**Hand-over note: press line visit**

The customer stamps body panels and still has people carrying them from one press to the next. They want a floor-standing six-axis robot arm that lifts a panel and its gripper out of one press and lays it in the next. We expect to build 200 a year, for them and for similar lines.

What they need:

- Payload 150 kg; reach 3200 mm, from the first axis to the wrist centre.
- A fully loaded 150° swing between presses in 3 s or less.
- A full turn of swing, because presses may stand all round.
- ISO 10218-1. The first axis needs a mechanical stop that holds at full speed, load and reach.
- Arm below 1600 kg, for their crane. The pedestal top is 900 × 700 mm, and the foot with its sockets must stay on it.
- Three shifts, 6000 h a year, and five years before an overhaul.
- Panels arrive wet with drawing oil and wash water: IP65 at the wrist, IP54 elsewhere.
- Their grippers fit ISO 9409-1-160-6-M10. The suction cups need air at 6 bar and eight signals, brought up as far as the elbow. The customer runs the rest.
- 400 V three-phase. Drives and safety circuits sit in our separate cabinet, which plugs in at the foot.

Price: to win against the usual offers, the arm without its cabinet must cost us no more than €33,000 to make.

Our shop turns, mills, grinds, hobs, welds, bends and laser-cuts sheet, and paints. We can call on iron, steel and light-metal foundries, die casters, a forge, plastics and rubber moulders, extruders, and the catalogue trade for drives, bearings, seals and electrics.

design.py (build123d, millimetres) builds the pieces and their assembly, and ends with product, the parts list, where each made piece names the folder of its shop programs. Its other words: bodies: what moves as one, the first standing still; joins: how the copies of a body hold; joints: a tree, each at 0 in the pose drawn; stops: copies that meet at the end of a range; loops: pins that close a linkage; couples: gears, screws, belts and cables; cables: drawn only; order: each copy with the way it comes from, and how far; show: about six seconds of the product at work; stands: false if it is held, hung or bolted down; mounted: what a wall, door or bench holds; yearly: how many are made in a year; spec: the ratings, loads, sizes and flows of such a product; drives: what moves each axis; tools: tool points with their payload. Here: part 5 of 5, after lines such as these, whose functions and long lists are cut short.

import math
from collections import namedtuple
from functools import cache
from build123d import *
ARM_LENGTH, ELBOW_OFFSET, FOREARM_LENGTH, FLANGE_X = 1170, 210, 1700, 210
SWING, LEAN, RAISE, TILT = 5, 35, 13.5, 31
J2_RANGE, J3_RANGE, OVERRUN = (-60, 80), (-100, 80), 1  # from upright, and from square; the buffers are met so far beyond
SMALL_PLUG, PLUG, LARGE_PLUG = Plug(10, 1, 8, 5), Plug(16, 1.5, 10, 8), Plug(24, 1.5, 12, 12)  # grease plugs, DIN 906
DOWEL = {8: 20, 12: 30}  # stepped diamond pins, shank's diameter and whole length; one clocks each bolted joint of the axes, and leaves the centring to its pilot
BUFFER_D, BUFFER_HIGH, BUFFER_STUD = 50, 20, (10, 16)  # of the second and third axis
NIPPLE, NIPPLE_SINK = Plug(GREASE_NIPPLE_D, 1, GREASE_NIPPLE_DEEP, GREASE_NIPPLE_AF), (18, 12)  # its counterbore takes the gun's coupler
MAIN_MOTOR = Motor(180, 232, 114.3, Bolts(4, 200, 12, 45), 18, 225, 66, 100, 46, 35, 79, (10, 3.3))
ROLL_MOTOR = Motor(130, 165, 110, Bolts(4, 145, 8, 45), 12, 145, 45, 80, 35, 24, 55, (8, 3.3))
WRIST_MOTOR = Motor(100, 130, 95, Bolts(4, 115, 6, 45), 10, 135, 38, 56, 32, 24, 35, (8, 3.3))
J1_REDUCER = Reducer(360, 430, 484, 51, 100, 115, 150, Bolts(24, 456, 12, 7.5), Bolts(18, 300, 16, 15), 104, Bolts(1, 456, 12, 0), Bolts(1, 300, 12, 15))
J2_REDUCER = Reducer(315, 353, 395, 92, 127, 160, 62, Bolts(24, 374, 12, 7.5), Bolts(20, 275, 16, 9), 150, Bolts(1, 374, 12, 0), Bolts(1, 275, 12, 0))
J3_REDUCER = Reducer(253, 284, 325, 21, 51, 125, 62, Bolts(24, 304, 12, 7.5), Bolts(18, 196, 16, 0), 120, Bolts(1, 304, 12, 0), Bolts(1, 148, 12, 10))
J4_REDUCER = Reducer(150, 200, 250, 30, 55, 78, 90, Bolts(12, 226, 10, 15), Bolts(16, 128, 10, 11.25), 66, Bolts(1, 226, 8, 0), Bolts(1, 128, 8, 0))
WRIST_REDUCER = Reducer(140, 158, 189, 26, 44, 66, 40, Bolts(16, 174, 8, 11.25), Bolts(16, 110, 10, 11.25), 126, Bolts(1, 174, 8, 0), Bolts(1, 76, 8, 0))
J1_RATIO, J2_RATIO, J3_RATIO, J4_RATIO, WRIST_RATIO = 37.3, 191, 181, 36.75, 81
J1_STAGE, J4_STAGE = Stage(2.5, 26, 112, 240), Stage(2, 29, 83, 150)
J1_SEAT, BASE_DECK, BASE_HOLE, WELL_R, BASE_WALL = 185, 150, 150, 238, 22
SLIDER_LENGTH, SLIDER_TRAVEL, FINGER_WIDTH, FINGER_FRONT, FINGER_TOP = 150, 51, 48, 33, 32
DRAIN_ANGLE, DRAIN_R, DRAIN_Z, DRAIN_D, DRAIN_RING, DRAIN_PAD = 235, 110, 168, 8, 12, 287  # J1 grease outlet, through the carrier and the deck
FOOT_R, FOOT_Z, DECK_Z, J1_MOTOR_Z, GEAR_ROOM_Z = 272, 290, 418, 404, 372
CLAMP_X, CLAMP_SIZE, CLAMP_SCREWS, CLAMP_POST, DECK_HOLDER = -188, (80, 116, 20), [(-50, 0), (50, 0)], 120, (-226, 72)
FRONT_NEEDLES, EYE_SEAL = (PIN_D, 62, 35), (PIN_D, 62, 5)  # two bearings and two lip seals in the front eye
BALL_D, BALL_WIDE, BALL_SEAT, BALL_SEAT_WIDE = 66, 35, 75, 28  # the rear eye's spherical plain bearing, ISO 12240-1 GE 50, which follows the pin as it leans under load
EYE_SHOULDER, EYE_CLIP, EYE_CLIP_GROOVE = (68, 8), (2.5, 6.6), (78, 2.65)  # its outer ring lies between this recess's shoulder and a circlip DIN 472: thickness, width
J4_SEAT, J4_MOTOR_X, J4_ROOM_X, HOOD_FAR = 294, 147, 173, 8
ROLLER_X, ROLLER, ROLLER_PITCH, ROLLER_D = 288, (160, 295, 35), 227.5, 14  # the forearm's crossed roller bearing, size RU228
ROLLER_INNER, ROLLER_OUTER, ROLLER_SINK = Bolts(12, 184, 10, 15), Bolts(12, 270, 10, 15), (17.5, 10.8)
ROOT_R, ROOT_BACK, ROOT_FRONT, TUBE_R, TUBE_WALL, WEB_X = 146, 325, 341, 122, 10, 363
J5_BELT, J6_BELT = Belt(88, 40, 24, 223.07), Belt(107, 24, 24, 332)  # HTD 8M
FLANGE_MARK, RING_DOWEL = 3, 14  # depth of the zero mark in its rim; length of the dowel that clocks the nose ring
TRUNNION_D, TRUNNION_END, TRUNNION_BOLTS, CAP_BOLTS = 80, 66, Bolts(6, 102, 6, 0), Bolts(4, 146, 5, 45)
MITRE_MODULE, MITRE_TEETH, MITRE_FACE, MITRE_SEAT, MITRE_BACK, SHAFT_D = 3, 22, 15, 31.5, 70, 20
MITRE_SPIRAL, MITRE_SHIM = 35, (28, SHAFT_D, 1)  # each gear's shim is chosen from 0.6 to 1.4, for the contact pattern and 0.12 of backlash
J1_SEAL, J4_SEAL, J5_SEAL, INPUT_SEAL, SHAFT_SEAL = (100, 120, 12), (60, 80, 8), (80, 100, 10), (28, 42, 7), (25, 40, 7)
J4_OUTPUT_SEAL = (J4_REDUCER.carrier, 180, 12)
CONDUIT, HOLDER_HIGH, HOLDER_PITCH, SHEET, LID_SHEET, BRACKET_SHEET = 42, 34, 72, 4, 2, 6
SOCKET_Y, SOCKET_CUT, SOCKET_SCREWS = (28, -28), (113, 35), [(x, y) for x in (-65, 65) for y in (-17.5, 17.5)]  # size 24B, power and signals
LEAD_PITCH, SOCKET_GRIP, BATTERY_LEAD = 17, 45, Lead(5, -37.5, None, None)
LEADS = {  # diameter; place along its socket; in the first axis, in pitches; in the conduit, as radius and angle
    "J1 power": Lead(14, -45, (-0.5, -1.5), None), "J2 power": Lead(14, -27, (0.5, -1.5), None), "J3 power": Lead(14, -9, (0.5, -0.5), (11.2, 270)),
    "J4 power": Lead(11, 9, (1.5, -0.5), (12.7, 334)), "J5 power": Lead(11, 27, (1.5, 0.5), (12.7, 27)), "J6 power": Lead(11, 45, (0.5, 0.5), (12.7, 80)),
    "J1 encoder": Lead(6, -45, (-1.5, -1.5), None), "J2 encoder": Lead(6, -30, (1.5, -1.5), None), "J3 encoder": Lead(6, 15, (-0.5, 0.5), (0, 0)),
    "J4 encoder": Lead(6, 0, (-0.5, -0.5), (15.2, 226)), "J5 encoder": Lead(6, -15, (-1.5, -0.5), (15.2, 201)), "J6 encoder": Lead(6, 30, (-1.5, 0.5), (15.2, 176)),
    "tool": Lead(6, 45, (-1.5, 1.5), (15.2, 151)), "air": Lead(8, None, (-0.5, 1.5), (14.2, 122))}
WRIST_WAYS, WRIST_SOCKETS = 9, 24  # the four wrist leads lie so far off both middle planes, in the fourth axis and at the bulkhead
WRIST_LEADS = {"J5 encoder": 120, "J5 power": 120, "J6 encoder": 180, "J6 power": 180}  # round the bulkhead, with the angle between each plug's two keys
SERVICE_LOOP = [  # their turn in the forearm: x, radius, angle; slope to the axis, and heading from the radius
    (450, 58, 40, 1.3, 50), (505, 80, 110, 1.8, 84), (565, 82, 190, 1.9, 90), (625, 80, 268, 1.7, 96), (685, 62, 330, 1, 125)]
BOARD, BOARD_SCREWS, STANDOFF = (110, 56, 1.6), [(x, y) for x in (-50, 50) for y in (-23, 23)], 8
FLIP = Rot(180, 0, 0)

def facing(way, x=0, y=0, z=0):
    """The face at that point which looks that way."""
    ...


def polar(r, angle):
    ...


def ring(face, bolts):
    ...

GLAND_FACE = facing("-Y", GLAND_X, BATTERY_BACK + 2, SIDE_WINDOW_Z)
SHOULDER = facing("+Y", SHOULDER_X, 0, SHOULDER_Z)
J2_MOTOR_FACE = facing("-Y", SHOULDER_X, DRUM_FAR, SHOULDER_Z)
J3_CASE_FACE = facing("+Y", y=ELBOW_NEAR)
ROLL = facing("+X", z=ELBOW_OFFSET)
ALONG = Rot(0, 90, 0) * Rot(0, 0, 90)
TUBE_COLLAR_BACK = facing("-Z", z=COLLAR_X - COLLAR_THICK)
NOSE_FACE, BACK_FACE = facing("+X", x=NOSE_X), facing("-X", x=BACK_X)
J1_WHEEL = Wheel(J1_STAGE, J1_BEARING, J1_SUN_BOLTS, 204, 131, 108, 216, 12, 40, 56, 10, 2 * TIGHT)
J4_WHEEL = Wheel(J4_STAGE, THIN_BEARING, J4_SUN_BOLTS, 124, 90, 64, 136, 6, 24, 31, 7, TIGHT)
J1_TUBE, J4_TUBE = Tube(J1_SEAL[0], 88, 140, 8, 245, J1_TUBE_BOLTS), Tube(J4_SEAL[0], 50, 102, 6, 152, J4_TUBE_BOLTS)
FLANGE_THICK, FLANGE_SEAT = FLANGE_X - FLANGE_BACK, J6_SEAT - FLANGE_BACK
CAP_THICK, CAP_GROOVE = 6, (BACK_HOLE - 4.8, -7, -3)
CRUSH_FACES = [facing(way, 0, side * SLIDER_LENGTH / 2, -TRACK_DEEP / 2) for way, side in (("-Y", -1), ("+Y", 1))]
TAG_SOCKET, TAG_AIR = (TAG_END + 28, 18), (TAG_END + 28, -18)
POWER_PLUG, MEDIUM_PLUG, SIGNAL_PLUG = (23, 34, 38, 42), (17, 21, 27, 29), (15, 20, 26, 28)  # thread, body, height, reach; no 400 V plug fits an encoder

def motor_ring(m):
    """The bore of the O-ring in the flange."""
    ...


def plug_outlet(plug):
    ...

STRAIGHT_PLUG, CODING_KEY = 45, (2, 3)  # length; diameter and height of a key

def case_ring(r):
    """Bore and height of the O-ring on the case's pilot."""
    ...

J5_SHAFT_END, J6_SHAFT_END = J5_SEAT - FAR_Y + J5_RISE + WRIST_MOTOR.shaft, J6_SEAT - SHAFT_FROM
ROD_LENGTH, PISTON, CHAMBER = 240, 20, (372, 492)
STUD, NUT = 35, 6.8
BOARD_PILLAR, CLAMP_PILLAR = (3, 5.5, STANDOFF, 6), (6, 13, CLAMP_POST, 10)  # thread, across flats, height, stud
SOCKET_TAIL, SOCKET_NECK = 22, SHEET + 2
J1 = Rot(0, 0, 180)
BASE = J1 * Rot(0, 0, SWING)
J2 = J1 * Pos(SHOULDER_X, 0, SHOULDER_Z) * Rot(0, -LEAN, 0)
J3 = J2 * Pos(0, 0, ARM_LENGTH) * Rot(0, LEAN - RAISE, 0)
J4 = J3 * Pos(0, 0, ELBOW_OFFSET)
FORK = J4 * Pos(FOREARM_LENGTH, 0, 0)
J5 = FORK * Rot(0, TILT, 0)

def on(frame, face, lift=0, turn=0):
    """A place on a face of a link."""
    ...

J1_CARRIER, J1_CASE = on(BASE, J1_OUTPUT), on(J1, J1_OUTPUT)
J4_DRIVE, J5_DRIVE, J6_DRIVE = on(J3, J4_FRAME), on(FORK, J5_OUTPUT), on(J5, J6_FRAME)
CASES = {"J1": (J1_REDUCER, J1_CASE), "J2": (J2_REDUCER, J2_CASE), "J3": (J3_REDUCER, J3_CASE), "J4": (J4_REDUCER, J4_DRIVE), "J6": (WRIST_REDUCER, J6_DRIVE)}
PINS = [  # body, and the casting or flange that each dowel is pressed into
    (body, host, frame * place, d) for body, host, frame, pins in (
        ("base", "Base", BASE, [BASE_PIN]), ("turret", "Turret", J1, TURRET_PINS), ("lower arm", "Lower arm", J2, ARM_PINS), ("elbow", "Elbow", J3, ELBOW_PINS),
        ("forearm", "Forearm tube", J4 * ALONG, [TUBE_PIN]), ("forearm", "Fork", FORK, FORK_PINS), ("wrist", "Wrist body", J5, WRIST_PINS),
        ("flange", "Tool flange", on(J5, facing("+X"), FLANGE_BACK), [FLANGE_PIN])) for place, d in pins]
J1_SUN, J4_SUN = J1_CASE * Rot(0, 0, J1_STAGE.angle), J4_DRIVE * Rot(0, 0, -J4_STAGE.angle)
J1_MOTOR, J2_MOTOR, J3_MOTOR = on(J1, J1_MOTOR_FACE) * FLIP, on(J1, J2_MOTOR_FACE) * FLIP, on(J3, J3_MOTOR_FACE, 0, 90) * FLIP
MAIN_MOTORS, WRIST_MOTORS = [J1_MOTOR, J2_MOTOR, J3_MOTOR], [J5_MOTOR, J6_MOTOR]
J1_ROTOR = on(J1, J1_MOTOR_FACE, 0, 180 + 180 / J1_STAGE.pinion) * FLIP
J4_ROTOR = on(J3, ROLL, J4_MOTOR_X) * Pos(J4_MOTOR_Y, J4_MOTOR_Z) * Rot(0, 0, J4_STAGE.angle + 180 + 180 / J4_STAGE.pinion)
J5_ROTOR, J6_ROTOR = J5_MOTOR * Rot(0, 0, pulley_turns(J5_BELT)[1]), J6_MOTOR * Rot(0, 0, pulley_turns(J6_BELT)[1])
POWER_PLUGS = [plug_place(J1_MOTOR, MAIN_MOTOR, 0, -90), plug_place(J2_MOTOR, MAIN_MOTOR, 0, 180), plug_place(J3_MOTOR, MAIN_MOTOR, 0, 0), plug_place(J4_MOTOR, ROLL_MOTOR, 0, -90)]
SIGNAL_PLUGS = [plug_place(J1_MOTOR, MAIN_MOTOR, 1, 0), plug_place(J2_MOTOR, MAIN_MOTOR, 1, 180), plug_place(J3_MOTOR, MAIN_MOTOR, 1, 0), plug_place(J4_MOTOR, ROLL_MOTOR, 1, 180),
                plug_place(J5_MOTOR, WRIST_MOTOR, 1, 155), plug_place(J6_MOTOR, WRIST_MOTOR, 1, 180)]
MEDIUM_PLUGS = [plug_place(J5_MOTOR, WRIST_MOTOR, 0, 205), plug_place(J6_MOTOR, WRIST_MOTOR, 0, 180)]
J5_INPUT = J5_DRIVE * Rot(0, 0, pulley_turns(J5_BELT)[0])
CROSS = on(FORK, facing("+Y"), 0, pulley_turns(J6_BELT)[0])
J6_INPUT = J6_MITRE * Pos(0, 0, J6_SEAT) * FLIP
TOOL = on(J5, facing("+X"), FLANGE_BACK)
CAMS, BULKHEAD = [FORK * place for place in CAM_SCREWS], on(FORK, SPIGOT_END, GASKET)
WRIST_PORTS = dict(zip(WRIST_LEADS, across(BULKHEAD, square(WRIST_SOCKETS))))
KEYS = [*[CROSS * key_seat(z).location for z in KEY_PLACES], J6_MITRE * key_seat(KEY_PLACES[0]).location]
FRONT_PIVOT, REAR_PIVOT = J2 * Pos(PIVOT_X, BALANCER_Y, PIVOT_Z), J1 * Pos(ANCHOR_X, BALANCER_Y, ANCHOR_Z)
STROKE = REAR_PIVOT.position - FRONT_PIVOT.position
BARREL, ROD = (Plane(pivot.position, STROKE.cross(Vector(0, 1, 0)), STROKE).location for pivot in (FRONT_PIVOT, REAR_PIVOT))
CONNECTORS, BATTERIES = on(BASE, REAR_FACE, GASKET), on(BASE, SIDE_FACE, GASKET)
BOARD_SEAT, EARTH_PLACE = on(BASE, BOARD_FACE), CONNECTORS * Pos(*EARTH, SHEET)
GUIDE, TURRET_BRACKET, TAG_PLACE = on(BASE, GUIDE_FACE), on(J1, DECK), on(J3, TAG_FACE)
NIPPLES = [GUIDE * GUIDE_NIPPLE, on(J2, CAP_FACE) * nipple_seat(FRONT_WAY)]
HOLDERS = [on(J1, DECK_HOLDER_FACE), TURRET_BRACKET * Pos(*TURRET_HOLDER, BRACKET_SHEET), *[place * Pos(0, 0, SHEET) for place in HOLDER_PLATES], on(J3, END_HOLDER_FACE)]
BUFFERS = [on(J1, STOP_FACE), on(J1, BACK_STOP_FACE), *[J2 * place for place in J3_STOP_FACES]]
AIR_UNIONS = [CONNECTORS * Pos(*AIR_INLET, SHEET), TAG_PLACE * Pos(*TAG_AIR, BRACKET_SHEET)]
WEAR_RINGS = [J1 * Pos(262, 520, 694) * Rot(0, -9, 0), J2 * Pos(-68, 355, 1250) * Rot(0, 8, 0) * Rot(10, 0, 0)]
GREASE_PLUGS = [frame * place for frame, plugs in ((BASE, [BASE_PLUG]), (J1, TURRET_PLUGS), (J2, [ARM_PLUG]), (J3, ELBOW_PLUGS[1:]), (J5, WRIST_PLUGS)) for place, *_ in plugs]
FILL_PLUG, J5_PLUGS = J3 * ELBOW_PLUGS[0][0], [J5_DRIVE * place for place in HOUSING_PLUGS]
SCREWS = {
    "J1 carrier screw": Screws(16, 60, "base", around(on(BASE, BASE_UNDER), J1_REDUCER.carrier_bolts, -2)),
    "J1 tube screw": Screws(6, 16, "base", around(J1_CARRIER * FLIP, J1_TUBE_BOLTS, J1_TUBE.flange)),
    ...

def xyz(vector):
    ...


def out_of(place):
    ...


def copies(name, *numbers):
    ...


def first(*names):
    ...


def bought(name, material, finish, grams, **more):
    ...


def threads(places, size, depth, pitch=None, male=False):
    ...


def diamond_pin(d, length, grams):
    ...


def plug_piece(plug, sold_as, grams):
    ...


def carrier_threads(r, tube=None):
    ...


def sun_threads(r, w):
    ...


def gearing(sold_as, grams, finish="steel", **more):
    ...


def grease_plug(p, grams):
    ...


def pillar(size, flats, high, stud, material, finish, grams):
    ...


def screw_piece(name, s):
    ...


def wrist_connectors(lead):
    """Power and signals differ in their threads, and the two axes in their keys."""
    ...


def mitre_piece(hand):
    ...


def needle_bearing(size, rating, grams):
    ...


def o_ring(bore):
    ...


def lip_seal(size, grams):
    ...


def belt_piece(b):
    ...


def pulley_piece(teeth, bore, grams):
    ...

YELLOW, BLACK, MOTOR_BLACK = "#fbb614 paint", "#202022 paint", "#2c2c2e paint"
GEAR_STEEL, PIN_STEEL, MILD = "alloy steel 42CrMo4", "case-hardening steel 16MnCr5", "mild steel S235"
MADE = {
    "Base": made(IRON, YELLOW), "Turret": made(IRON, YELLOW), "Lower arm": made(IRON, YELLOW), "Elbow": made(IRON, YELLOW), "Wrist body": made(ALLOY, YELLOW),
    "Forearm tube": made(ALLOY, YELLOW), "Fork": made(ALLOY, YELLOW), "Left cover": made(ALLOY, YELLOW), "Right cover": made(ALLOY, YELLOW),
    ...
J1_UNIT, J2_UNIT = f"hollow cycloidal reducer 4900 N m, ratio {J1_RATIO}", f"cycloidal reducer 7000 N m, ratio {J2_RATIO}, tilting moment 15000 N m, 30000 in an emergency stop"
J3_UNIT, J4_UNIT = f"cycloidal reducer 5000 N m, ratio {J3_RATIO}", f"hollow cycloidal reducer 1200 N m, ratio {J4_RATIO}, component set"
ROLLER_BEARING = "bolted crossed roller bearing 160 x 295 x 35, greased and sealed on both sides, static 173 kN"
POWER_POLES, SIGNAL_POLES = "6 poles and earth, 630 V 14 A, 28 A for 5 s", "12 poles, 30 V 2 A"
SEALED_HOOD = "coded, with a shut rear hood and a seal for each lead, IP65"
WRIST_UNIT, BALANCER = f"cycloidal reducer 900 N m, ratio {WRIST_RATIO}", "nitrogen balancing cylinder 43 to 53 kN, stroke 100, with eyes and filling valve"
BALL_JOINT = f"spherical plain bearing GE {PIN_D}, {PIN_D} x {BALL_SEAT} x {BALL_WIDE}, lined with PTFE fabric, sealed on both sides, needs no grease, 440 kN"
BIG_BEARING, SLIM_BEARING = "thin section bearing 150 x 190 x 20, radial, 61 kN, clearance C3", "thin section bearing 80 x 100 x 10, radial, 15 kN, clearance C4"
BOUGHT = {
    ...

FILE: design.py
    "Medium plug": plug_piece(MEDIUM_PLUG, f"angled circular plug M17, keyed, {POWER_POLES}", 45),
    "Small plug": plug_piece(SIGNAL_PLUG, f"angled circular plug M15, keyed, {SIGNAL_POLES}", 40),
    **{name: piece for lead in WRIST_LEADS for name, piece in wrist_connectors(lead).items()},
    "J1 carrier": gearing(J1_UNIT, 72000, threads=carrier_threads(J1_REDUCER, J1_TUBE)), "J1 case": gearing(J1_UNIT, 50000, YELLOW),
    "J1 sun": gearing(J1_UNIT, 6000, threads=sun_threads(J1_REDUCER, J1_WHEEL)),
    "J2 carrier": gearing(J2_UNIT, 77000, threads=carrier_threads(J2_REDUCER)), "J2 case": gearing(J2_UNIT, 23000, YELLOW), "J2 input gear": gearing(J2_UNIT, 2200),
    "J3 carrier": gearing(J3_UNIT, 41000, YELLOW, threads=carrier_threads(J3_REDUCER)), "J3 case": gearing(J3_UNIT, 14000, YELLOW), "J3 input gear": gearing(J3_UNIT, 2000),
    "J4 carrier": gearing(J4_UNIT, 6800, threads=carrier_threads(J4_REDUCER, J4_TUBE)), "J4 case": gearing(J4_UNIT, 8400),
    "J4 sun": gearing(J4_UNIT, 1600, threads=sun_threads(J4_REDUCER, J4_WHEEL)),
    "Wrist carrier": gearing(WRIST_UNIT, 6300), "Wrist case": gearing(WRIST_UNIT, 2900),
    "J5 input shaft": gearing(WRIST_UNIT, 750, threads=threads([Pos(0, 0, J5_SHAFT_END)], 6, 15)),
    "J6 input shaft": gearing(WRIST_UNIT, 890, threads=threads([Pos(0, 0, J6_SHAFT_END)], 6, 15)),
    "Balancer barrel": bought(BALANCER, "steel C45", BLACK, 14500), "Balancer rod": bought(BALANCER, "alloy steel 42CrMo4", BLACK, 5000),
    # Under 45 kN in the mean, the front pair (86 kN) lasts 38000 h of the press cycle
    "Front eye bearing": needle_bearing(FRONT_NEEDLES, 50, 235), "Eye seal": lip_seal(EYE_SEAL, 7),
    "Rear eye bearing inner ring": gearing(BALL_JOINT, 310), "Rear eye bearing outer ring": gearing(BALL_JOINT, 250),
    "Eye circlip": bought("bore circlip DIN 472 {} x {}, groove {} x {}".format(BALL_SEAT, EYE_CLIP[0], *EYE_CLIP_GROOVE), "spring steel", "blackened steel", 23, flexible=True),
    "Grease nipple": bought("grease nipple M8x1, DIN 71412 A, straight", "zinc steel", "zinc steel", 4.4, threads=threads([Pos()], NIPPLE.size, NIPPLE.length, NIPPLE.pitch, True)),
    "J1 bearing inner ring": gearing(BIG_BEARING, 490), "J1 bearing outer ring": gearing(BIG_BEARING, 760),
    "Forearm bearing outer ring": gearing(ROLLER_BEARING, 6546, YELLOW),
    "Forearm bearing inner ring": gearing(ROLLER_BEARING, 4854, threads=threads(ring(Plane.XY.offset(ROLLER[2]), ROLLER_INNER), 10, ROLLER[2])),
    "Thin bearing inner ring": gearing(SLIM_BEARING, 63), "Thin bearing outer ring": gearing(SLIM_BEARING, 89),
    "Shaft bearing inner ring": {"bought": "BEARING 6004"}, "Shaft bearing outer ring": {"bought": "BEARING 6004"},  # the outer one is 2RS, with its own grease; drawn open
    "J1 seal": lip_seal(J1_SEAL, 92), "J4 seal": lip_seal(J4_SEAL, 39), "J4 output seal": lip_seal(J4_OUTPUT_SEAL, 200),
    "J5 seal": lip_seal(J5_SEAL, 62), "J5 input seal": lip_seal(INPUT_SEAL, 9), "Shaft seal": lip_seal(SHAFT_SEAL, 9),
    **{f"{joint} case O-ring": o_ring(case_ring(reducer)[0]) for joint, (reducer, _) in CASES.items()},
    "Main motor O-ring": o_ring(motor_ring(MAIN_MOTOR)), "Roll motor O-ring": o_ring(motor_ring(ROLL_MOTOR)), "Cap O-ring": o_ring(round(CAP_GROOVE[0])),
    **{f"{'Wrist' if joint == 'J6' else joint} face O-ring": o_ring(reducer.face_ring) for joint, (reducer, _) in CASES.items()},
    "J5 case O-ring": o_ring(case_ring(WRIST_REDUCER)[0]), "Trunnion O-ring": o_ring(TRUNNION_D), "Drain O-ring": o_ring(DRAIN_RING),
    "J5 belt": belt_piece(J5_BELT), "J6 belt": belt_piece(J6_BELT),
    "Large pulley": pulley_piece(J5_BELT.driven, SHAFT_D, 1450), "Motor pulley": pulley_piece(J5_BELT.driver, WRIST_MOTOR.shaft_d, 440), "Cross pulley": pulley_piece(J6_BELT.driven, SHAFT_D, 460),
    "Mitre gear": mitre_piece("right"), "J6 mitre gear": mitre_piece("left"),
    "Gear shim": bought("shim ring {1} x {0} x {2}, steel, DIN 988".format(*MITRE_SHIM), "spring steel", "steel", 2.4),
    "Key": bought("parallel key DIN6885 A 6 x 6 x 20", "steel C45", "steel", 5),
    "Circlip": bought("bore circlip DIN 472 42 x 1.75, groove 44.5 x 1.85", "spring steel", "blackened steel", 5, flexible=True),
    "Cap screw": {"bought": "ISO10642 M5x12", "finish": "blackened steel"},
    "Large dowel": diamond_pin(12, DOWEL[12], 20), "Small dowel": diamond_pin(8, DOWEL[8], 6), "Ring dowel": diamond_pin(8, RING_DOWEL, 4),
    "Grease plug": grease_plug(PLUG, 12), "Small grease plug": grease_plug(SMALL_PLUG, 4), "Large grease plug": grease_plug(LARGE_PLUG, 34),
    "Buffer": bought(f"polyurethane stop buffer {BUFFER_D} x {BUFFER_HIGH}, 95 Shore A, on a steel plate with stud M10", "TPU", YELLOW, 95, threads=threads([Pos()], *BUFFER_STUD, male=True)),
    "Base socket": bought(f"heavy-duty bulkhead socket, size 24B, six modules, 500 V 70 A, {SEALED_HOOD}", "aluminium A380", "grey paint", 480),
    "Signal socket": bought(f"heavy-duty bulkhead socket, size 24B, 72 poles, 50 V 5 A, {SEALED_HOOD}", "aluminium A380", "grey paint", 480),
    "Tool socket": bought("panel socket M20, 12 poles, 24 V 2 A", "zinc", BLACK, 45, threads=threads([Pos()], 20, 14, 1.5, True)),
    "Air union": bought("push-in bulkhead union M20 with sealing ring, 8 mm tube, 10 bar", "brass", "steel", 55, threads=threads([Pos()], 20, 20, 1.5, True)),
    "Lead clamp": bought("split cable clamp 116 x 80 x 20, with slit rubber inserts for 14 leads of 6 to 14 mm", "PA6", "black plastic", 130),
    "Gland": {"bought": "GLAND M12"}, "Earth stud": {"bought": f"ISO4026 M8x{STUD}"}, "Earth nut": {"bought": "ISO4032 M8"}, "Earth washer": {"bought": "ISO7089 M8"},
    "Standoff": pillar(*BOARD_PILLAR, "brass", "brass", 1.8), "Clamp post": pillar(*CLAMP_PILLAR, MILD, "zinc steel", 115),
    "Conduit holder": bought("conduit holder for corrugated conduit 42", "PA6", "black plastic", 90),
    "Wear ring": bought("protector ring for corrugated conduit 42", "PA6", "black plastic", 35),
}
DOWELS = [(f"{'Large' if d == 12 else 'Small'} dowel-{sum(pin[3] == d for pin in PINS[:k + 1])}", body, host, place) for k, (body, host, place, d) in enumerate(PINS)]
PAINTED_OVER = ["Left cover screw", "Right cover screw", "Collar screw", "Head lid screw", "J3 case screw", "J2 carrier screw", "Nose screw", "Wrist cap screw", "Guide screw", "Track lid screw"]

BULKHEAD_SOCKETS, BULKHEAD_PLUGS = ([f"{lead} {half}-1" for lead in WRIST_LEADS] for half in ("socket", "plug"))

BODIES = {
    "base": first("Base"),
    "stop slider": ["Stop slider-1", *copies("Crush tube", 1, 2)],
    "turret": [*first("Turret", "J1 case", "J1 case O-ring", "J1 bearing outer ring", "J1 seal", "J2 carrier", "J2 face O-ring", "Rear pin", "Turret bracket", "Wear ring", "Lead clamp"),
               *copies("Grease plug", 2, 3, 4), *copies("Eye spacer", 1, 2), "Rear eye bearing inner ring-1",
               *[c for name in ("Main stator", "Main brake", "Main encoder", "Main motor O-ring", "Large plug", "Small plug", "Buffer", "Conduit holder", "Clamp post") for c in copies(name, 1, 2)]],
    "j1 sun": first("J1 sun", "J1 centre gear", "J1 bearing inner ring"),
    "j1 rotor": first("Main rotor", "J1 pinion", "Pinion washer"),
    "j2 rotor": ["Main rotor-2", "J2 input gear-1"],
    "lower arm": [*first("Lower arm", "J2 case", "J2 case O-ring", "Front pin", "Pivot cap", "Cap screw", "J3 carrier", "J3 face O-ring", "Head lid"),
                  *copies("Conduit holder", 3, 4), *copies("Holder plate", 1, 2), *copies("Buffer", 3, 4), "Wear ring-2", "Grease plug-5", "Grease nipple-2"],
    "barrel": ["Balancer barrel-1", *copies("Front eye bearing", 1, 2), *copies("Eye seal", 1, 2)],
    "rod": first("Balancer rod", "Rear eye bearing outer ring", "Eye circlip"),
    "elbow": [*first("Elbow", "J3 case", "J3 case O-ring", "J4 case", "J4 case O-ring", "Thin bearing outer ring", "J4 seal", "Roll stator", "Roll brake", "Roll encoder",
                     "Roll motor O-ring", "Socket bracket", "Tool socket", "Forearm bearing outer ring", "Large grease plug"), "Main stator-3", "Main brake-3", "Main encoder-3", "Main motor O-ring-3",
              "J4 case O-ring-2", "J4 seal ring-1", "J4 output seal-1",
              "Air union-2", "Holder plate-3", *copies("Conduit holder", 5, 6), *copies("Large plug", 3, 4), *copies("Small plug", 3, 4), *copies("Grease plug", 6, 7, 8)],
    "j3 rotor": ["Main rotor-3", "J3 input gear-1"],
    "j4 sun": first("J4 sun", "J4 centre gear", "Thin bearing inner ring"),
    "j4 rotor": first("Roll rotor", "J4 pinion", "End washer"),
    "forearm": [*first("Forearm tube", "Fork", "J4 carrier", "J4 cable tube", "Wrist case", "J5 belt", "J6 belt", "Trunnion", "Circlip", "Left gasket", "Left cover", "Right gasket", "Right cover"),
                *first("J4 face O-ring", "Forearm bearing inner ring", "Bulkhead", "Bulkhead gasket", "Trunnion O-ring", "Shaft seal", "J5 housing", "J5 input seal", "Motor mount", "Motor plate"),
                *[c for name in ("Wrist stator", "Wrist brake", "Wrist encoder", "Tension cam", "Shaft bearing outer ring", "J5 case O-ring", "Small grease plug") for c in copies(name, 1, 2)],
                "Thin bearing inner ring-2", *BULKHEAD_SOCKETS, *BULKHEAD_PLUGS, *copies("Medium plug", 1, 2), *copies("Small plug", 5, 6)],
    "j5 input": ["J5 input shaft-1", "Large pulley-1", "End washer-4"],
    "j5 rotor": ["Wrist rotor-1", "Motor pulley-1", "End washer-2"],
    "j6 rotor": ["Wrist rotor-2", "Motor pulley-2", "End washer-3"],
    "wrist": [*first("Wrist body", "Wrist carrier", "Wrist face O-ring", "J5 seal", "Wrist cap", "Cap O-ring", "J6 case O-ring", "Nose ring", "Ring dowel"), "Wrist case-2", "Thin bearing outer ring-2", *copies("Grease plug", 9, 10)],
    "cross shaft": [*first("Cross shaft", "Cross pulley", "Mitre gear", "Gear shim"), *copies("Key", 1, 2), *copies("Shaft bearing inner ring", 1, 2), *copies("End washer", 5, 6)],
    "j6 input": ["J6 input shaft-1", "J6 mitre gear-1", "Gear shim-2", "Key-3", "End washer-7"],
    "flange": ["Tool flange-1", "Wrist carrier-2", "Wrist face O-ring-2"],
}


def hinge(name, parent, child, place, travel=None):
    return {"name": name, "type": "hinge", "on": parent, "moves": child, "at": xyz(place.position), "axis": out_of(place), **({"range": travel} if travel else {})}


def spindle(body, parent, place):
    return hinge(body, parent, body, place)


def drive(joint, motor, number, rated, peak, speed, **more):
    return {"joint": joint, "by": [f"{motor} stator-{number}", f"{motor} rotor-{number}"], "rated": rated, "peak": peak, "speed": speed, "brake": True, **more}


def couple(follows, driver, follower_copy, driver_copy, **how):
    return {"follows": follows, "drive": driver, "between": [follower_copy, driver_copy], **how}


def put(names, place, travel):
    return {"put": names.split(", ") if isinstance(names, str) else names, "from": out_of(place), "travel": travel}


def tighten(*names):
    return [put(copies(name), SCREWS[name].places[0], SCREWS[name].length + 10) for name in names]


def group(name, steps, place, travel, **more):
    return [{"group": name, "steps": steps}, {**put(f"@{name}", place, travel), **more}]


def stretch(name):
    return {"put": [name], "in_place": "opened"}


def motor_steps(name, number):
    return {"put": [f"{name} {part}-{number}" for part in ("stator", "rotor", "brake", "encoder")]}


def screw_in(name, places, *numbers):
    return [put(f"{name}-{n}", places[n - 1], 20) for n in numbers]


def pin(host):
    return [put(name, place, 25) for name, _, piece, place in DOWELS if piece == host]


def eye_steps(side, place):
    return [put(f"Front eye bearing-{side}", place, 50), put(f"Eye seal-{side}", place, 15)]


def main_motor(number, gear):
    return [motor_steps("Main", number), put(f"Main motor O-ring-{number}", MAIN_MOTORS[number - 1], 90), *gear]


def wrist_drive(number, joint, plate, fixing):
    """The motor is plugged to its leads, which reach out of the window, and goes in; then the cam, which sets the tension, and belt and pulley."""
    place = WRIST_MOTORS[number - 1]
    motor = [motor_steps("Wrist", number), put(plate, place, 100), *tighten(f"{joint} motor screw"), *screw_in("Medium plug", MEDIUM_PLUGS, number), *screw_in("Small plug", SIGNAL_PLUGS, number + 4)]
    return [*group(f"{joint} motor", motor, place, 260), *tighten(fixing), put(f"Tension cam-{number}", place, 60), *tighten(f"{joint} cam screw"), put(f"{joint} belt-1", place, 40),
            put(f"Motor pulley-{number}", place, 40), put(f"End washer-{number + 1}", place, 10), *tighten(f"{joint} rotor screw")]


UPWARD, LEFT, RIGHT = J1, on(J1, SHOULDER), on(J1, J2_MOTOR_FACE)
FORWARD, NOSE = on(J3, ROLL), on(J5, NOSE_FACE)
BASE_STEPS = [
    {"put": ["Base-1"]}, *pin("Base"), *screw_in("Grease plug", GREASE_PLUGS, 1),
    *group("slider", [{"put": ["Stop slider-1"]}, *[put(f"Crush tube-{n}", on(GUIDE, face), 15) for n, face in enumerate(CRUSH_FACES, 1)]], UPWARD, 60),
    put("Stop guide-1", UPWARD, 60), *tighten("Guide screw"), *screw_in("Grease nipple", NIPPLES, 1), put(copies("Track lid", 1, 2), UPWARD, 20), *tighten("Track lid screw")]
TURRET_STEPS = [  # built upside down, with the base last, and then turned over onto its feet
    {"put": ["Turret-1"]}, *pin("Turret"), put("J1 seal-1", UPWARD * FLIP, 170),
    *group("J1 gearing", [{"put": first("J1 carrier", "J1 case", "J1 sun")}, stretch("J1 case O-ring-1"), put("J1 centre gear-1", UPWARD, 20), *tighten("J1 gear screw"),
                          put(first("J1 bearing inner ring", "J1 bearing outer ring"), UPWARD, 30)], UPWARD * FLIP, 170),
    *tighten("J1 case screw"), put("J1 face O-ring-1", UPWARD * FLIP, 10), put("J1 cable tube-1", UPWARD * FLIP, 260), *tighten("J1 tube screw"), put("Drain O-ring-1", UPWARD * FLIP, 10),
    *group("base", BASE_STEPS, UPWARD * FLIP, 120), put(copies("J1 carrier screw"), UPWARD * FLIP, 230)]
ARM_STEPS = [
    {"put": ["Lower arm-1"]}, *pin("Lower arm"), *screw_in("Buffer", BUFFERS, 3, 4),
    *group("J2 reducer", [{"put": first("J2 carrier", "J2 case")}, stretch("J2 case O-ring-1"), put("J2 face O-ring-1", RIGHT, 10)], RIGHT, 80), *tighten("J2 case screw"),
    *group("balancer", [{"put": first("Balancer barrel", "Balancer rod")}, *eye_steps(1, LEFT), *eye_steps(2, RIGHT),
                        put("Eye spacer-1", LEFT, 80), put(first("Rear eye bearing inner ring", "Rear eye bearing outer ring"), LEFT, 60), put("Eye circlip-1", LEFT, 30)], BARREL, 450),
    put("Front pin-1", LEFT, 190), *tighten("Front pin screw"), *screw_in("Grease nipple", NIPPLES, 2), put("Pivot cap-1", LEFT, 40), put("Cap screw-1", LEFT, 30), *screw_in("Grease plug", GREASE_PLUGS, 5)]
ELBOW_STEPS = [
    {"put": ["Elbow-1"]}, *pin("Elbow"), put("J4 seal-1", FORWARD, 140),
    *group("J4 gearing", [{"put": first("J4 carrier", "J4 case", "J4 sun")}, stretch("J4 case O-ring-1"), stretch("J4 case O-ring-2"), put("J4 centre gear-1", J4_DRIVE, 20), *tighten("J4 gear screw"),
                          put(first("Thin bearing inner ring", "Thin bearing outer ring"), J4_DRIVE, 20)], FORWARD, 130),
    *group("J4 seal ring", [{"put": ["J4 seal ring-1"]}, put("J4 output seal-1", J4_DRIVE, 30)], FORWARD, 40),
    *tighten("J4 case screw"), put("J4 face O-ring-1", FORWARD, 10), put("J4 cable tube-1", FORWARD, 170), *tighten("J4 tube screw"),
    put(first("Forearm bearing outer ring", "Forearm bearing inner ring"), FORWARD, 20), *tighten("Outer ring screw"),
    *group("J4 motor", [motor_steps("Roll", 1), put("Roll motor O-ring-1", FORWARD, 70), put("J4 pinion-1", FORWARD, 60), put("End washer-1", FORWARD, 10), *tighten("J4 pinion screw")], J4_DRIVE, 380),
    *tighten("J4 motor screw"),
    *group("J3 reducer", [{"put": first("J3 carrier", "J3 case")}, stretch("J3 case O-ring-1"), put("J3 face O-ring-1", LEFT, 10)], LEFT, 150), *tighten("J3 case screw"),
    *group("J3 motor", main_motor(3, [put("J3 input gear-1", LEFT, 90), *tighten("J3 gear screw")]), RIGHT, 320), *tighten("J3 motor screw"),
    put("Large grease plug-1", FILL_PLUG, 20), *screw_in("Grease plug", GREASE_PLUGS, 6, 7, 8)]
WRIST_STEPS = [
    {"put": ["Wrist body-1"]}, pin("Wrist body")[1],
    *group("J6 gearing", [{"put": ["Wrist carrier-2", "Wrist case-2", "J6 input shaft-1"]}, stretch("J6 case O-ring-1"), put("Gear shim-2", J6_DRIVE, 45), put("Key-3", KEYS[2], 20),
                          put("J6 mitre gear-1", J6_DRIVE, 50), put("End washer-7", J6_DRIVE, 15), *tighten("J6 input screw")], NOSE, 140),
    *group("nose ring", [{"put": ["Nose ring-1"]}, put("Ring dowel-1", J6_DRIVE, 30)], NOSE, 50), *tighten("Nose screw"), put("Wrist face O-ring-2", NOSE, 10),
    *group("tool flange", [{"put": ["Tool flange-1"]}, *pin("Tool flange")], NOSE, 20), put(copies("Flange screw"), J6_DRIVE, 310),
    *group("wrist cap", [{"put": ["Wrist cap-1"]}, stretch("Cap O-ring-1")], J6_DRIVE, 30), *tighten("Wrist cap screw"),
    put("Thin bearing inner ring-2, Thin bearing outer ring-2", LEFT, 30), put("J5 seal-1", LEFT, 20), *screw_in("Grease plug", GREASE_PLUGS, 9, 10)]

TRUNNION_STEPS = [
    {"put": ["Trunnion-1"]}, put("Shaft seal-1", RIGHT, 40),
    *group("cross shaft", [{"put": ["Cross shaft-1"]}, put("Shaft bearing inner ring-2, Shaft bearing outer ring-2", LEFT, 50)], LEFT, 130), put("Circlip-1", LEFT, 40),
    put("Shaft bearing inner ring-1, Shaft bearing outer ring-1", RIGHT, 60), put("Gear shim-1", RIGHT, 45), put(copies("Key", 1, 2), KEYS[0], 50),
    put("Mitre gear-1", RIGHT, 50), put("End washer-6", RIGHT, 15), *tighten("Cross gear screw"), put("Cross pulley-1", LEFT, 40), put("End washer-5", LEFT, 10), *tighten("Cross pulley screw")]
FORK_STEPS = [
    {"put": ["Fork-1"]}, *pin("Fork"), put("Bulkhead gasket-1", BULKHEAD, 20),
    *group("bulkhead", [{"put": ["Bulkhead-1"]}, put(BULKHEAD_SOCKETS, BULKHEAD * FLIP, 25)], BULKHEAD, 40), *tighten("Bulkhead screw"),
    *group("wrist", WRIST_STEPS, FORWARD, 240), pin("Wrist body")[0],  # this dowel goes in through the cheek
    *group("J5 gearing", [{"put": first("Wrist carrier", "Wrist case", "J5 input shaft")}, stretch("J5 case O-ring-1"), stretch("J5 case O-ring-2"), put("Wrist face O-ring-1", LEFT, 10)], RIGHT, 40),
    *tighten("J5 carrier screw"),
    *group("J5 housing", [{"put": ["J5 housing-1"]}, put("J5 input seal-1", LEFT, 40), *screw_in("Small grease plug", J5_PLUGS, 1, 2)], RIGHT, 70), *tighten("J5 case screw"),
    put("Large pulley-1", RIGHT, 35), put("End washer-4", RIGHT, 10), *tighten("J5 input screw"),
    put("Trunnion O-ring-1", LEFT, 10), *group("trunnion", TRUNNION_STEPS, LEFT, 130, lead=360, at=xyz(CROSS.position)), *tighten("Trunnion screw"),  # turned, as its spiral teeth find their gaps
    *wrist_drive(1, "J5", "Motor mount-1", "J5 mount screw"), *wrist_drive(2, "J6", "Motor plate-1", "J6 plate screw"),
    put("Left gasket-1", LEFT, 60), put("Left cover-1", LEFT, 60), *tighten("Left cover screw"), put("Right gasket-1", RIGHT, 100), put("Right cover-1", RIGHT, 100), *tighten("Right cover screw"),
    put(BULKHEAD_PLUGS, BULKHEAD, 20)]  # with their loop drawn out, the leads bring these 150 beyond the forearm's collar
ORDER = [
    {"group": "foot", "steps": TURRET_STEPS}, {"put": ["@foot"]}, put("Conduit holder-1", UPWARD * Rot(0, -90, 0), 120), put(copies("Deck holder screw"), UPWARD, 320),
    *group("J1 motor", main_motor(1, [put("J1 pinion-1", J1_MOTOR, 90), put("Pinion washer-1", J1_MOTOR, 10), *tighten("J1 pinion screw")]), UPWARD, 130), *tighten("J1 motor screw"),
    *screw_in("Buffer", BUFFERS, 1, 2), *group("lower arm", ARM_STEPS, LEFT, 320), *tighten("J2 carrier screw"),
    *group("J2 motor", main_motor(2, [put("J2 input gear-1", LEFT, 90), *tighten("J2 gear screw")]), RIGHT, 400), *tighten("J2 motor screw"),
    *group("rear pin", [{"put": ["Rear pin-1"]}, put("Eye spacer-2", RIGHT, 170)], LEFT, 170), *tighten("Rear pin screw"), *screw_in("Grease plug", GREASE_PLUGS, 2, 3, 4),
    *group("elbow", ELBOW_STEPS, RIGHT, 80), put(copies("J3 carrier screw"), LEFT, 190), put("Head lid-1", LEFT, 80), *tighten("Head lid screw"),
    *group("forearm tube", [{"put": ["Forearm tube-1"]}, *pin("Forearm tube")], FORWARD, 60), put(copies("Inner ring screw"), FORWARD, 560), put(copies("J4 carrier screw"), FORWARD, 570),
    *group("fork", FORK_STEPS, FORWARD, 150),
    *[{"put": [name], "path": [xyz(Plane(place).z_dir * 45), xyz((place.position - on(J4 * ALONG, TUBE_COLLAR_BACK).position).normalized() * 80)]}
      for name, place in zip(copies("Collar screw"), SCREWS["Collar screw"].places)],
    put("Turret bracket-1", UPWARD, 40), *tighten("Bracket screw"), put("Conduit holder-2", UPWARD, 20), *tighten("Turret holder screw"),
    put(copies("Holder plate", 1, 2, 3), LEFT, 30), put(copies("Conduit holder", 3, 4, 5), LEFT, 30), *tighten("Arm holder screw", "Elbow holder screw"),
    put("Conduit holder-6", RIGHT, 60), *tighten("End holder screw"), put(copies("Clamp post", 1, 2), UPWARD, 20), put("Lead clamp-1", UPWARD, 20), *tighten("Clamp screw"),
    put("Socket bracket-1", FORWARD, 30), *tighten("Socket bracket screw"), put("Tool socket-1", FORWARD, 30), put("Air union-2", FORWARD, 30),
    *screw_in("Large plug", POWER_PLUGS, 1, 2, 3, 4), *screw_in("Small plug", SIGNAL_PLUGS, 1, 2, 3, 4), put(copies("Wear ring", 1, 2), LEFT, 60),
    put("Connector gasket-1", CONNECTORS, 20),
    *group("connector plate", [{"put": ["Connector plate-1"]}, put(first("Base socket", "Signal socket"), CONNECTORS, 60), *tighten("Socket screw"), put("Air union-1", CONNECTORS, 30)], CONNECTORS, 60),
    *tighten("Connector plate screw"), *[put(name, CONNECTORS, 40) for name in ("Earth stud-1", "Earth nut-1", "Earth washer-1", "Earth nut-2")],
    put("Gland-1", BATTERIES, 80), put(copies("Standoff", 1, 2, 3, 4), BATTERIES, 70), put("Battery board-1", BATTERIES, 70), put(copies("Board screw"), BATTERIES, 70),
    put("Battery gasket-1", BATTERIES, 20), put("Battery lid-1", BATTERIES, 20), *tighten("Battery lid screw")]

PLUGGED = 6  # how far a lead goes into its socket
LINKS = {"base": BASE, "turret": J1, "lower arm": J2, "elbow": J3, "forearm": J4}


def via(body, point, way):
    """A point of a cable and its direction, in a link's frame."""
    return [body, xyz((LINKS[body] * Pos(*point)).position), xyz((LINKS[body] * Pos(*Vector(way).normalized())).position - LINKS[body].position)]


def through(body, place, way=(1, 0, 0), point=(0, 0, 0)):
    return [body, xyz((place * Pos(*point)).position), xyz((place * Pos(*way)).position - place.position)]


def into_plug(body, places, number):
    return through(body, places[number - 1], (-1, 0, 0), plug_outlet(POWER_PLUG if places is POWER_PLUGS else MEDIUM_PLUG if places is MEDIUM_PLUGS else SIGNAL_PLUG))


def held(body, number, way=1):
    return through(body, HOLDERS[number - 1], (way, 0, 0), (0, 0, HOLDER_HIGH))


def cable(d, *points, finish="black rubber"):
    return {"d": d, "finish": finish, "through": list(points)}


def ringed(body, number):
    return through(body, WEAR_RINGS[number - 1], (0, 0, 1))


def in_conduit(radius, angle):
    """The conduit's way, for a lead that lies so far off its middle."""
    side, before, out = Plane(HOLDERS[0]).y_dir, Vector(CONDUIT_WAY[0][2]), []
    for body, at, way in CONDUIT_WAY:
        way, (u, v) = Vector(way), polar(radius, angle)
        if before.cross(way).length > 1e-3:
            side = side.rotate(Axis((0, 0, 0), before.cross(way)), before.get_angle(way))
        out.append([body, xyz(Vector(at) + side * u + way.cross(side) * v), xyz(way)])
        before = way
    return out


def from_base(name, *rest, **more):
    """A lead from its socket: under the deck, up the first axis, over and down through the clamp, and on through the conduit if it has a place there."""
    lead = LEADS[name]
    (x, y), top = (k * LEAD_PITCH for k in lead.axis), DECK_Z + CLAMP_POST + CLAMP_SIZE[2]
    if lead.socket is None:
        start = [through("base", AIR_UNIONS[0], (0, 0, -1), (0, 0, -20))]
    else:
        start = [through("base", CONNECTORS, (0, 0, -1), (lead.socket, SOCKET_Y["power" not in name], z)) for z in (SHEET - 20 + PLUGGED, SHEET - SOCKET_GRIP)]
    return cable(lead.d, *start, via("base", (-110, y, 80 - x), (1, 0, 0)), via("base", (x, y, J1_SEAT - J1_TUBE.flange), (0, 0, 1)), via("turret", (x, y, top), (0, 0, 1)),
                 via("turret", (CLAMP_X / 2, y, top + x - CLAMP_X / 2 - 8), (-1, 0, 0)), *[via("turret", (CLAMP_X - x, y, z), (0, 0, -1)) for z in (top, top - CLAMP_SIZE[2])],
                 *(in_conduit(*lead.conduit) if lead.conduit else []), *rest, **more)


def beside_axis(port, half):
    """The y and z of a lead that lies so far off the fourth axis, on its socket's side."""
    return [math.copysign(half, v) for v in tuple((J4.inverse() * port).position)[1:]]


def service_loop(start):
    """One loose turn in the forearm tube, from that angle on: 210 of slack."""
    return [via("forearm", (x, *polar(r, start + angle)), (1, *polar(slope, start + angle + heading))) for x, r, angle, slope, heading in SERVICE_LOOP]


def to_wrist(name, x):
    """On from the conduit: under the hood and through the fourth axis to a plug at the bulkhead."""
    port = WRIST_PORTS[name]
    y, z = beside_axis(port, WRIST_WAYS)
    return from_base(name, via("elbow", (x, -110, 172), (0, 1, 0)), via("elbow", (x, -60, 174), (0, 1, 0.15)), via("elbow", (135, y, ELBOW_OFFSET + z), (1, 0, 0)),
                     via("forearm", (WEB_X, y, z), (1, 0, 0)), *service_loop(math.degrees(math.atan2(z, y))), through("forearm", port, (0, 0, -1), (0, 0, SOCKET_NECK + STRAIGHT_PLUG)))


def in_fork(name, plugs, number, *way):
    """From a socket of the bulkhead to a wrist motor, with a bow in the neck that lets the motor out of its window."""
    y, z = beside_axis(WRIST_PORTS[name], WRIST_SOCKETS)
    return cable(LEADS[name].d, through("forearm", WRIST_PORTS[name], (0, 0, -1), (0, 0, -SOCKET_TAIL)), via("forearm", (1010, 2.4 * y, 2.4 * z), (1, 0, 0)),
                 via("forearm", (1180, y / 2, z / 2), (1, 0, 0)), *way, into_plug("forearm", plugs, number))


# The conduit bows out beside the shoulder, so that it is long enough for the arm's full forward lean
CONDUIT_WAY = [
    *[through("turret", HOLDERS[0], (1, 0, 0), (x, 0, HOLDER_HIGH)) for x in (-16, 16)], via("turret", (-170, 232, 456), (0.7, 0.7, 0)), held("turret", 2), via("turret", (170, 410, 490), (0.7, 0.62, 0.35)),
    ringed("turret", 1), held("lower arm", 3, -1), held("lower arm", 4), ringed("lower arm", 2), via("elbow", (19, 205, 287), (1, -0.05, 0)), held("elbow", 5),
    via("elbow", (328, 130, 72), (0.1, -0.7, -0.7)), via("elbow", (325, -30, 24), (-0.15, -1, 0)), *[through("elbow", HOLDERS[5], (1, 0, 0), (x, 0, HOLDER_HIGH)) for x in (-16, 16)]]

# Supply, all from the cabinet, which holds the fuses, the drives, the brake relays and the two-channel stop circuit that cuts both and has to be reset by hand:
#   400 V three-phase, one drive an axis: J1 to J3 24 A, 60 A peak, on 4 mm2; J4 8 A, 24 A peak, J5 and J6 7 A, 21 A peak, on 1.5 mm2; a peak lasts 1 s
#   24 V 6 A for the six spring-applied brakes, a pair in each motor's power lead; 24 V 2 A and eight signals for the tool; air at 6 bar for its suction cups
#   5 V 1.2 A and a data pair for each of the six encoders; 3.6 V from the battery board, under 1 mA, keeps their turn counts
#   Earth: the M8 stud in the base casting, whose first nut bears on a bare spot of the plate; a core of each power lead earths the motor and the link that it is bolted to
# Each motor and each encoder, the tool's socket and its air union have a lead of their own, unbroken from the connector plate; those of J5 and J6 are plugged at the bulkhead.
# The base's hollow and the two cable tubes are open, so that they drain: only sheathed leads lie there, and every terminal is shut in a sealed plug or hood.
# The leads are torsion cables for 200 degrees a metre: 1 m or more of each lies free between the base's sockets and the turret's clamp, and as much between conduit and bulkhead.
CABLES = [
    cable(CONDUIT, *CONDUIT_WAY, finish="black plastic"),
    cable(BATTERY_LEAD.d, through("base", BOARD_SEAT, (0, 0, 1), (-44, 0, STANDOFF + 9)), through("base", on(BASE, GLAND_FACE, 24), (0, 0, -1)), through("base", on(BASE, GLAND_FACE, -20), (0, 0, -1)),
          via("base", (-80, -160, 105), (-1, 1, 0)), via("base", (-230, -75, 125), (-1, 0.3, 0.3)),
          *[through("base", CONNECTORS, (0, 0, 1), (BATTERY_LEAD.socket, SOCKET_Y[1], z)) for z in (SHEET - SOCKET_GRIP, SHEET - 20 + PLUGGED)]),
    from_base("J1 power", via("turret", (-195, -85, 470), (-0.2, -1, -0.1)), via("turret", (-200, -140, 510), (0.1, -0.2, 1)), into_plug("turret", POWER_PLUGS, 1)),
    from_base("J1 encoder", via("turret", (-175, -55, 505), (-0.5, -1, 0)), via("turret", (-195, -90, 560), (-0.3, -0.5, 1)), via("turret", (-225, -135, 665), (0.2, -0.4, 1)),
              into_plug("turret", SIGNAL_PLUGS, 1)),
    from_base("J2 power", via("turret", (-215, -165, 460), (0.2, -1, 0)), via("turret", (-180, -225, 465), (1, -0.8, 0.2)), via("turret", (-90, -295, 480), (1, 0, 0.2)), into_plug("turret", POWER_PLUGS, 2)),
    from_base("J2 encoder", via("turret", (-210, -110, 510), (0, -1, 0.1)), via("turret", (-185, -210, 505), (1, -0.6, 0)), via("turret", (-90, -300, 505), (1, 0, 0.2)), into_plug("turret", SIGNAL_PLUGS, 2)),
    from_base("J3 power", via("elbow", (112, -250, 150), (-0.3, -1, -0.3)), into_plug("elbow", POWER_PLUGS, 3)),
    from_base("J3 encoder", via("elbow", (85, -280, 160), (-0.3, -1, -0.3)), into_plug("elbow", SIGNAL_PLUGS, 3)),
    from_base("J4 power", into_plug("elbow", POWER_PLUGS, 4)),
    from_base("J4 encoder", via("elbow", (20, -185, 170), (-1, 0, 0)), into_plug("elbow", SIGNAL_PLUGS, 4)),
    from_base("tool", via("elbow", (150, -250, 215), (0, -1, 0.6)), through("elbow", TAG_PLACE, (0, 0, 1), (*TAG_SOCKET, BRACKET_SHEET - 14 + PLUGGED))),
    from_base("air", via("elbow", (165, -235, 195), (0, -1, 0.3)), through("elbow", AIR_UNIONS[1], (0, 0, 1), (0, 0, -20)), finish="black plastic"),
    to_wrist("J5 power", 30), to_wrist("J5 encoder", 46), to_wrist("J6 power", 62), to_wrist("J6 encoder", 80),
    in_fork("J5 power", MEDIUM_PLUGS, 1, via("forearm", (1375, 10, 64), (1, 0, 0))), in_fork("J5 encoder", SIGNAL_PLUGS, 5, via("forearm", (1375, 10, -62), (1, 0, 0))),
    in_fork("J6 power", MEDIUM_PLUGS, 2), in_fork("J6 encoder", SIGNAL_PLUGS, 6),
]

product = {
    "name": "Six-axis press-tending robot, 150 kg, 3200 mm",
    "yearly": 200,
    "pieces": {**{name: {"folder": name.lower().replace(" ", "_"), **piece} for name, piece in MADE.items()}, **BOUGHT,
               **{name: screw_piece(name, s) for name, s in SCREWS.items()}},
    "bodies": {body: [*members, *[c for name, s in SCREWS.items() if s.body == body for c in copies(name)], *[name for name, on_body, _, _ in DOWELS if on_body == body]]
               for body, members in BODIES.items()},
    # One ring of each ball bearing is pressed to its shoulder; the other slides, with end play where a reducer or a second bearing locates the shaft
    "joins": [[a, b, "press"] for a, b in (
        ("J1 bearing inner ring-1", "J1 centre gear-1"), ("J1 seal-1", "Turret-1"), ("Thin bearing inner ring-1", "J4 centre gear-1"), ("J4 seal-1", "Elbow-1"),
        ("Thin bearing outer ring-2", "Wrist body-1"), ("J5 seal-1", "Wrist body-1"), ("J5 input seal-1", "J5 housing-1"), ("Shaft seal-1", "Trunnion-1"),
        ("Shaft bearing inner ring-1", "Cross shaft-1"), ("Shaft bearing inner ring-2", "Cross shaft-1"),
        *[(name, "Balancer barrel-1") for name in BODIES["barrel"][1:]], ("Rear eye bearing outer ring-1", "Balancer rod-1"),
        ("J4 output seal-1", "J4 seal ring-1"), ("Ring dowel-1", "Nose ring-1"), ("Crush tube-1", "Stop slider-1"), ("Crush tube-2", "Stop slider-1"),
        *[(name, f"{host}-1") for name, _, host, _ in DOWELS])],
    "joints": [
        hinge("j1", "base", "turret", J1_CASE, [SWING - 180, SWING + 180]),
        hinge("j2", "turret", "lower arm", LEFT, [LEAN + end for end in J2_RANGE]),
        hinge("j3", "lower arm", "elbow", on(J3, J3_CASE_FACE), [RAISE - LEAN + end for end in J3_RANGE]),
        hinge("j4", "elbow", "forearm", on(J3, ROLL, J4_SEAT), [-200, 200]),
        hinge("j5", "forearm", "wrist", on(FORK, facing("+Y")), [-120 - TILT, 120 - TILT]),
        hinge("j6", "wrist", "flange", TOOL, [-360, 360]),
        spindle("j1 sun", "turret", J1_SUN), spindle("j1 rotor", "turret", J1_ROTOR * FLIP), spindle("j2 rotor", "turret", J2_MOTOR), spindle("j3 rotor", "elbow", J3_MOTOR),
        spindle("j4 sun", "elbow", J4_SUN * FLIP), spindle("j4 rotor", "elbow", J4_ROTOR), spindle("j5 input", "forearm", J5_INPUT * FLIP), spindle("j5 rotor", "forearm", J5_ROTOR * FLIP),
        spindle("j6 input", "wrist", J6_INPUT * FLIP), spindle("j6 rotor", "forearm", J6_ROTOR),
        spindle("cross shaft", "wrist", CROSS),  # runs in the fork's trunnion, so the J6 motor turns with J5 too; its angle is counted from the wrist
        hinge("balancer swing", "lower arm", "barrel", FRONT_PIVOT * Rot(-90, 0, 0)),
        {"name": "balancer stroke", "type": "slide", "on": "barrel", "moves": "rod", "at": xyz(ROD.position), "axis": out_of(ROD),
         "range": [end + ROD_LENGTH - STROKE.length for end in (CHAMBER[0], CHAMBER[1] - PISTON)]},
        {"name": "stop slider", "type": "slide", "on": "base", "moves": "stop slider", "at": xyz(GUIDE.position), "axis": out_of(GUIDE * Rot(-90, 0, 0)), "range": [-SLIDER_TRAVEL, SLIDER_TRAVEL]}],
    # The cabinet's safety board brakes each axis within its stopping distance of a limit; the buffers of J2 and J3 take what is left, and all stops are checked after a hit
    "stops": [{"joint": "stop slider", "at": end, "between": [f"Crush tube-{n}", "Base-1"]} for n, end in ((1, -SLIDER_TRAVEL), (2, SLIDER_TRAVEL))],
    "loops": [{"between": ["rod", "turret"], "type": "ball", "at": xyz(REAR_PIVOT.position), "axis": out_of(LEFT)}],
    "couples": [
        couple("j1 sun", "j1", "J1 sun-1", "J1 carrier-1", ratio=J1_RATIO, unit=True),
        couple("j1 rotor", "j1 sun", "J1 pinion-1", "J1 centre gear-1", ratio=-J1_STAGE.wheel / J1_STAGE.pinion),
        couple("j2 rotor", "j2", "J2 input gear-1", "J2 case-1", ratio=J2_RATIO, unit=True),
        couple("j3 rotor", "j3", "J3 input gear-1", "J3 carrier-1", ratio=-J3_RATIO, unit=True),
        couple("j4 sun", "j4", "J4 sun-1", "J4 carrier-1", ratio=-J4_RATIO, unit=True),
        couple("j4 rotor", "j4 sun", "J4 pinion-1", "J4 centre gear-1", ratio=-J4_STAGE.wheel / J4_STAGE.pinion),
        couple("j5 input", "j5", "J5 input shaft-1", "Wrist carrier-1", ratio=WRIST_RATIO, unit=True),
        couple("j5 rotor", "j5 input", "Motor pulley-1", "Large pulley-1", belt="J5 belt-1"),
        couple("j6 input", "j6", "J6 input shaft-1", "Wrist carrier-2", ratio=WRIST_RATIO, unit=True),
        couple("cross shaft", "j6 input", "Mitre gear-1", "J6 mitre gear-1", ratio=-1),
        couple("j6 rotor", "cross shaft", "Motor pulley-2", "Cross pulley-1", belt="J6 belt-1")],
    # The balancer takes up to 5400 of the 11400 N m that weight and payload put on J2, and leaves the drive 6950 at most, at 45 degrees of lean; J3 holds 4670
    # It stands beside the J2 reducer and tilts its bearing with 7700 to 9100 N m, to which J1's torque adds. The cabinet ramps J1 with 7000 at most (1 s to full speed
    # at full reach), which gives 14400 of the 15000 allowed in work; J1's peak is for emergency stops, and gives 18400 of the 30000 allowed there
    # At 80% for the gearing, the motors give 7330 N m at J2 and 6950 at J3, so the reducers set the ratings
    "drives": [drive("j1", "Main", 1, 4900, 12000, 110), drive("j2", "Main", 2, 7000, 15000, 95), drive("j3", "Main", 3, 5000, 12000, 100),
               drive("j4", "Roll", 1, 1200, 2400, 170), drive("j5", "Wrist", 1, 900, 2000, 170), drive("j6", "Wrist", 2, 520, 1300, 250, **{"with": "j5"})],
    "tools": [{"on": "Tool flange-1", "at": xyz((TOOL * Pos(0, 0, FLANGE_THICK)).position), "payload_kg": 150}],
    "cables": CABLES,
    "order": ORDER,
    "show": [
        {"move": {"j1": -70, "j2": 40, "j3": -5, "j5": 55}, "seconds": 1.2},
        {"move": {"j2": 75, "j3": -45, "j5": 60, "j6": -70}, "seconds": 1},
        {"move": {"j2": 40, "j3": -5, "j5": 50}, "seconds": 1},
        {"move": {"j1": 80, "j4": 25, "j6": 80}, "seconds": 2.2},
        {"move": {"j2": 75, "j3": -45, "j4": 0, "j5": 60}, "seconds": 1},
        {"move": {"j1": 0, "j2": 0, "j3": 0, "j5": 0, "j6": 0}, "seconds": 1.5}],
    "stands": False,
    "mounted": ["Base-1"],
    "spec": {"grams": 1350000, "volts": 400, "ip": 54, "mates": [["Tool flange-1", "PCD 160"]]},
}
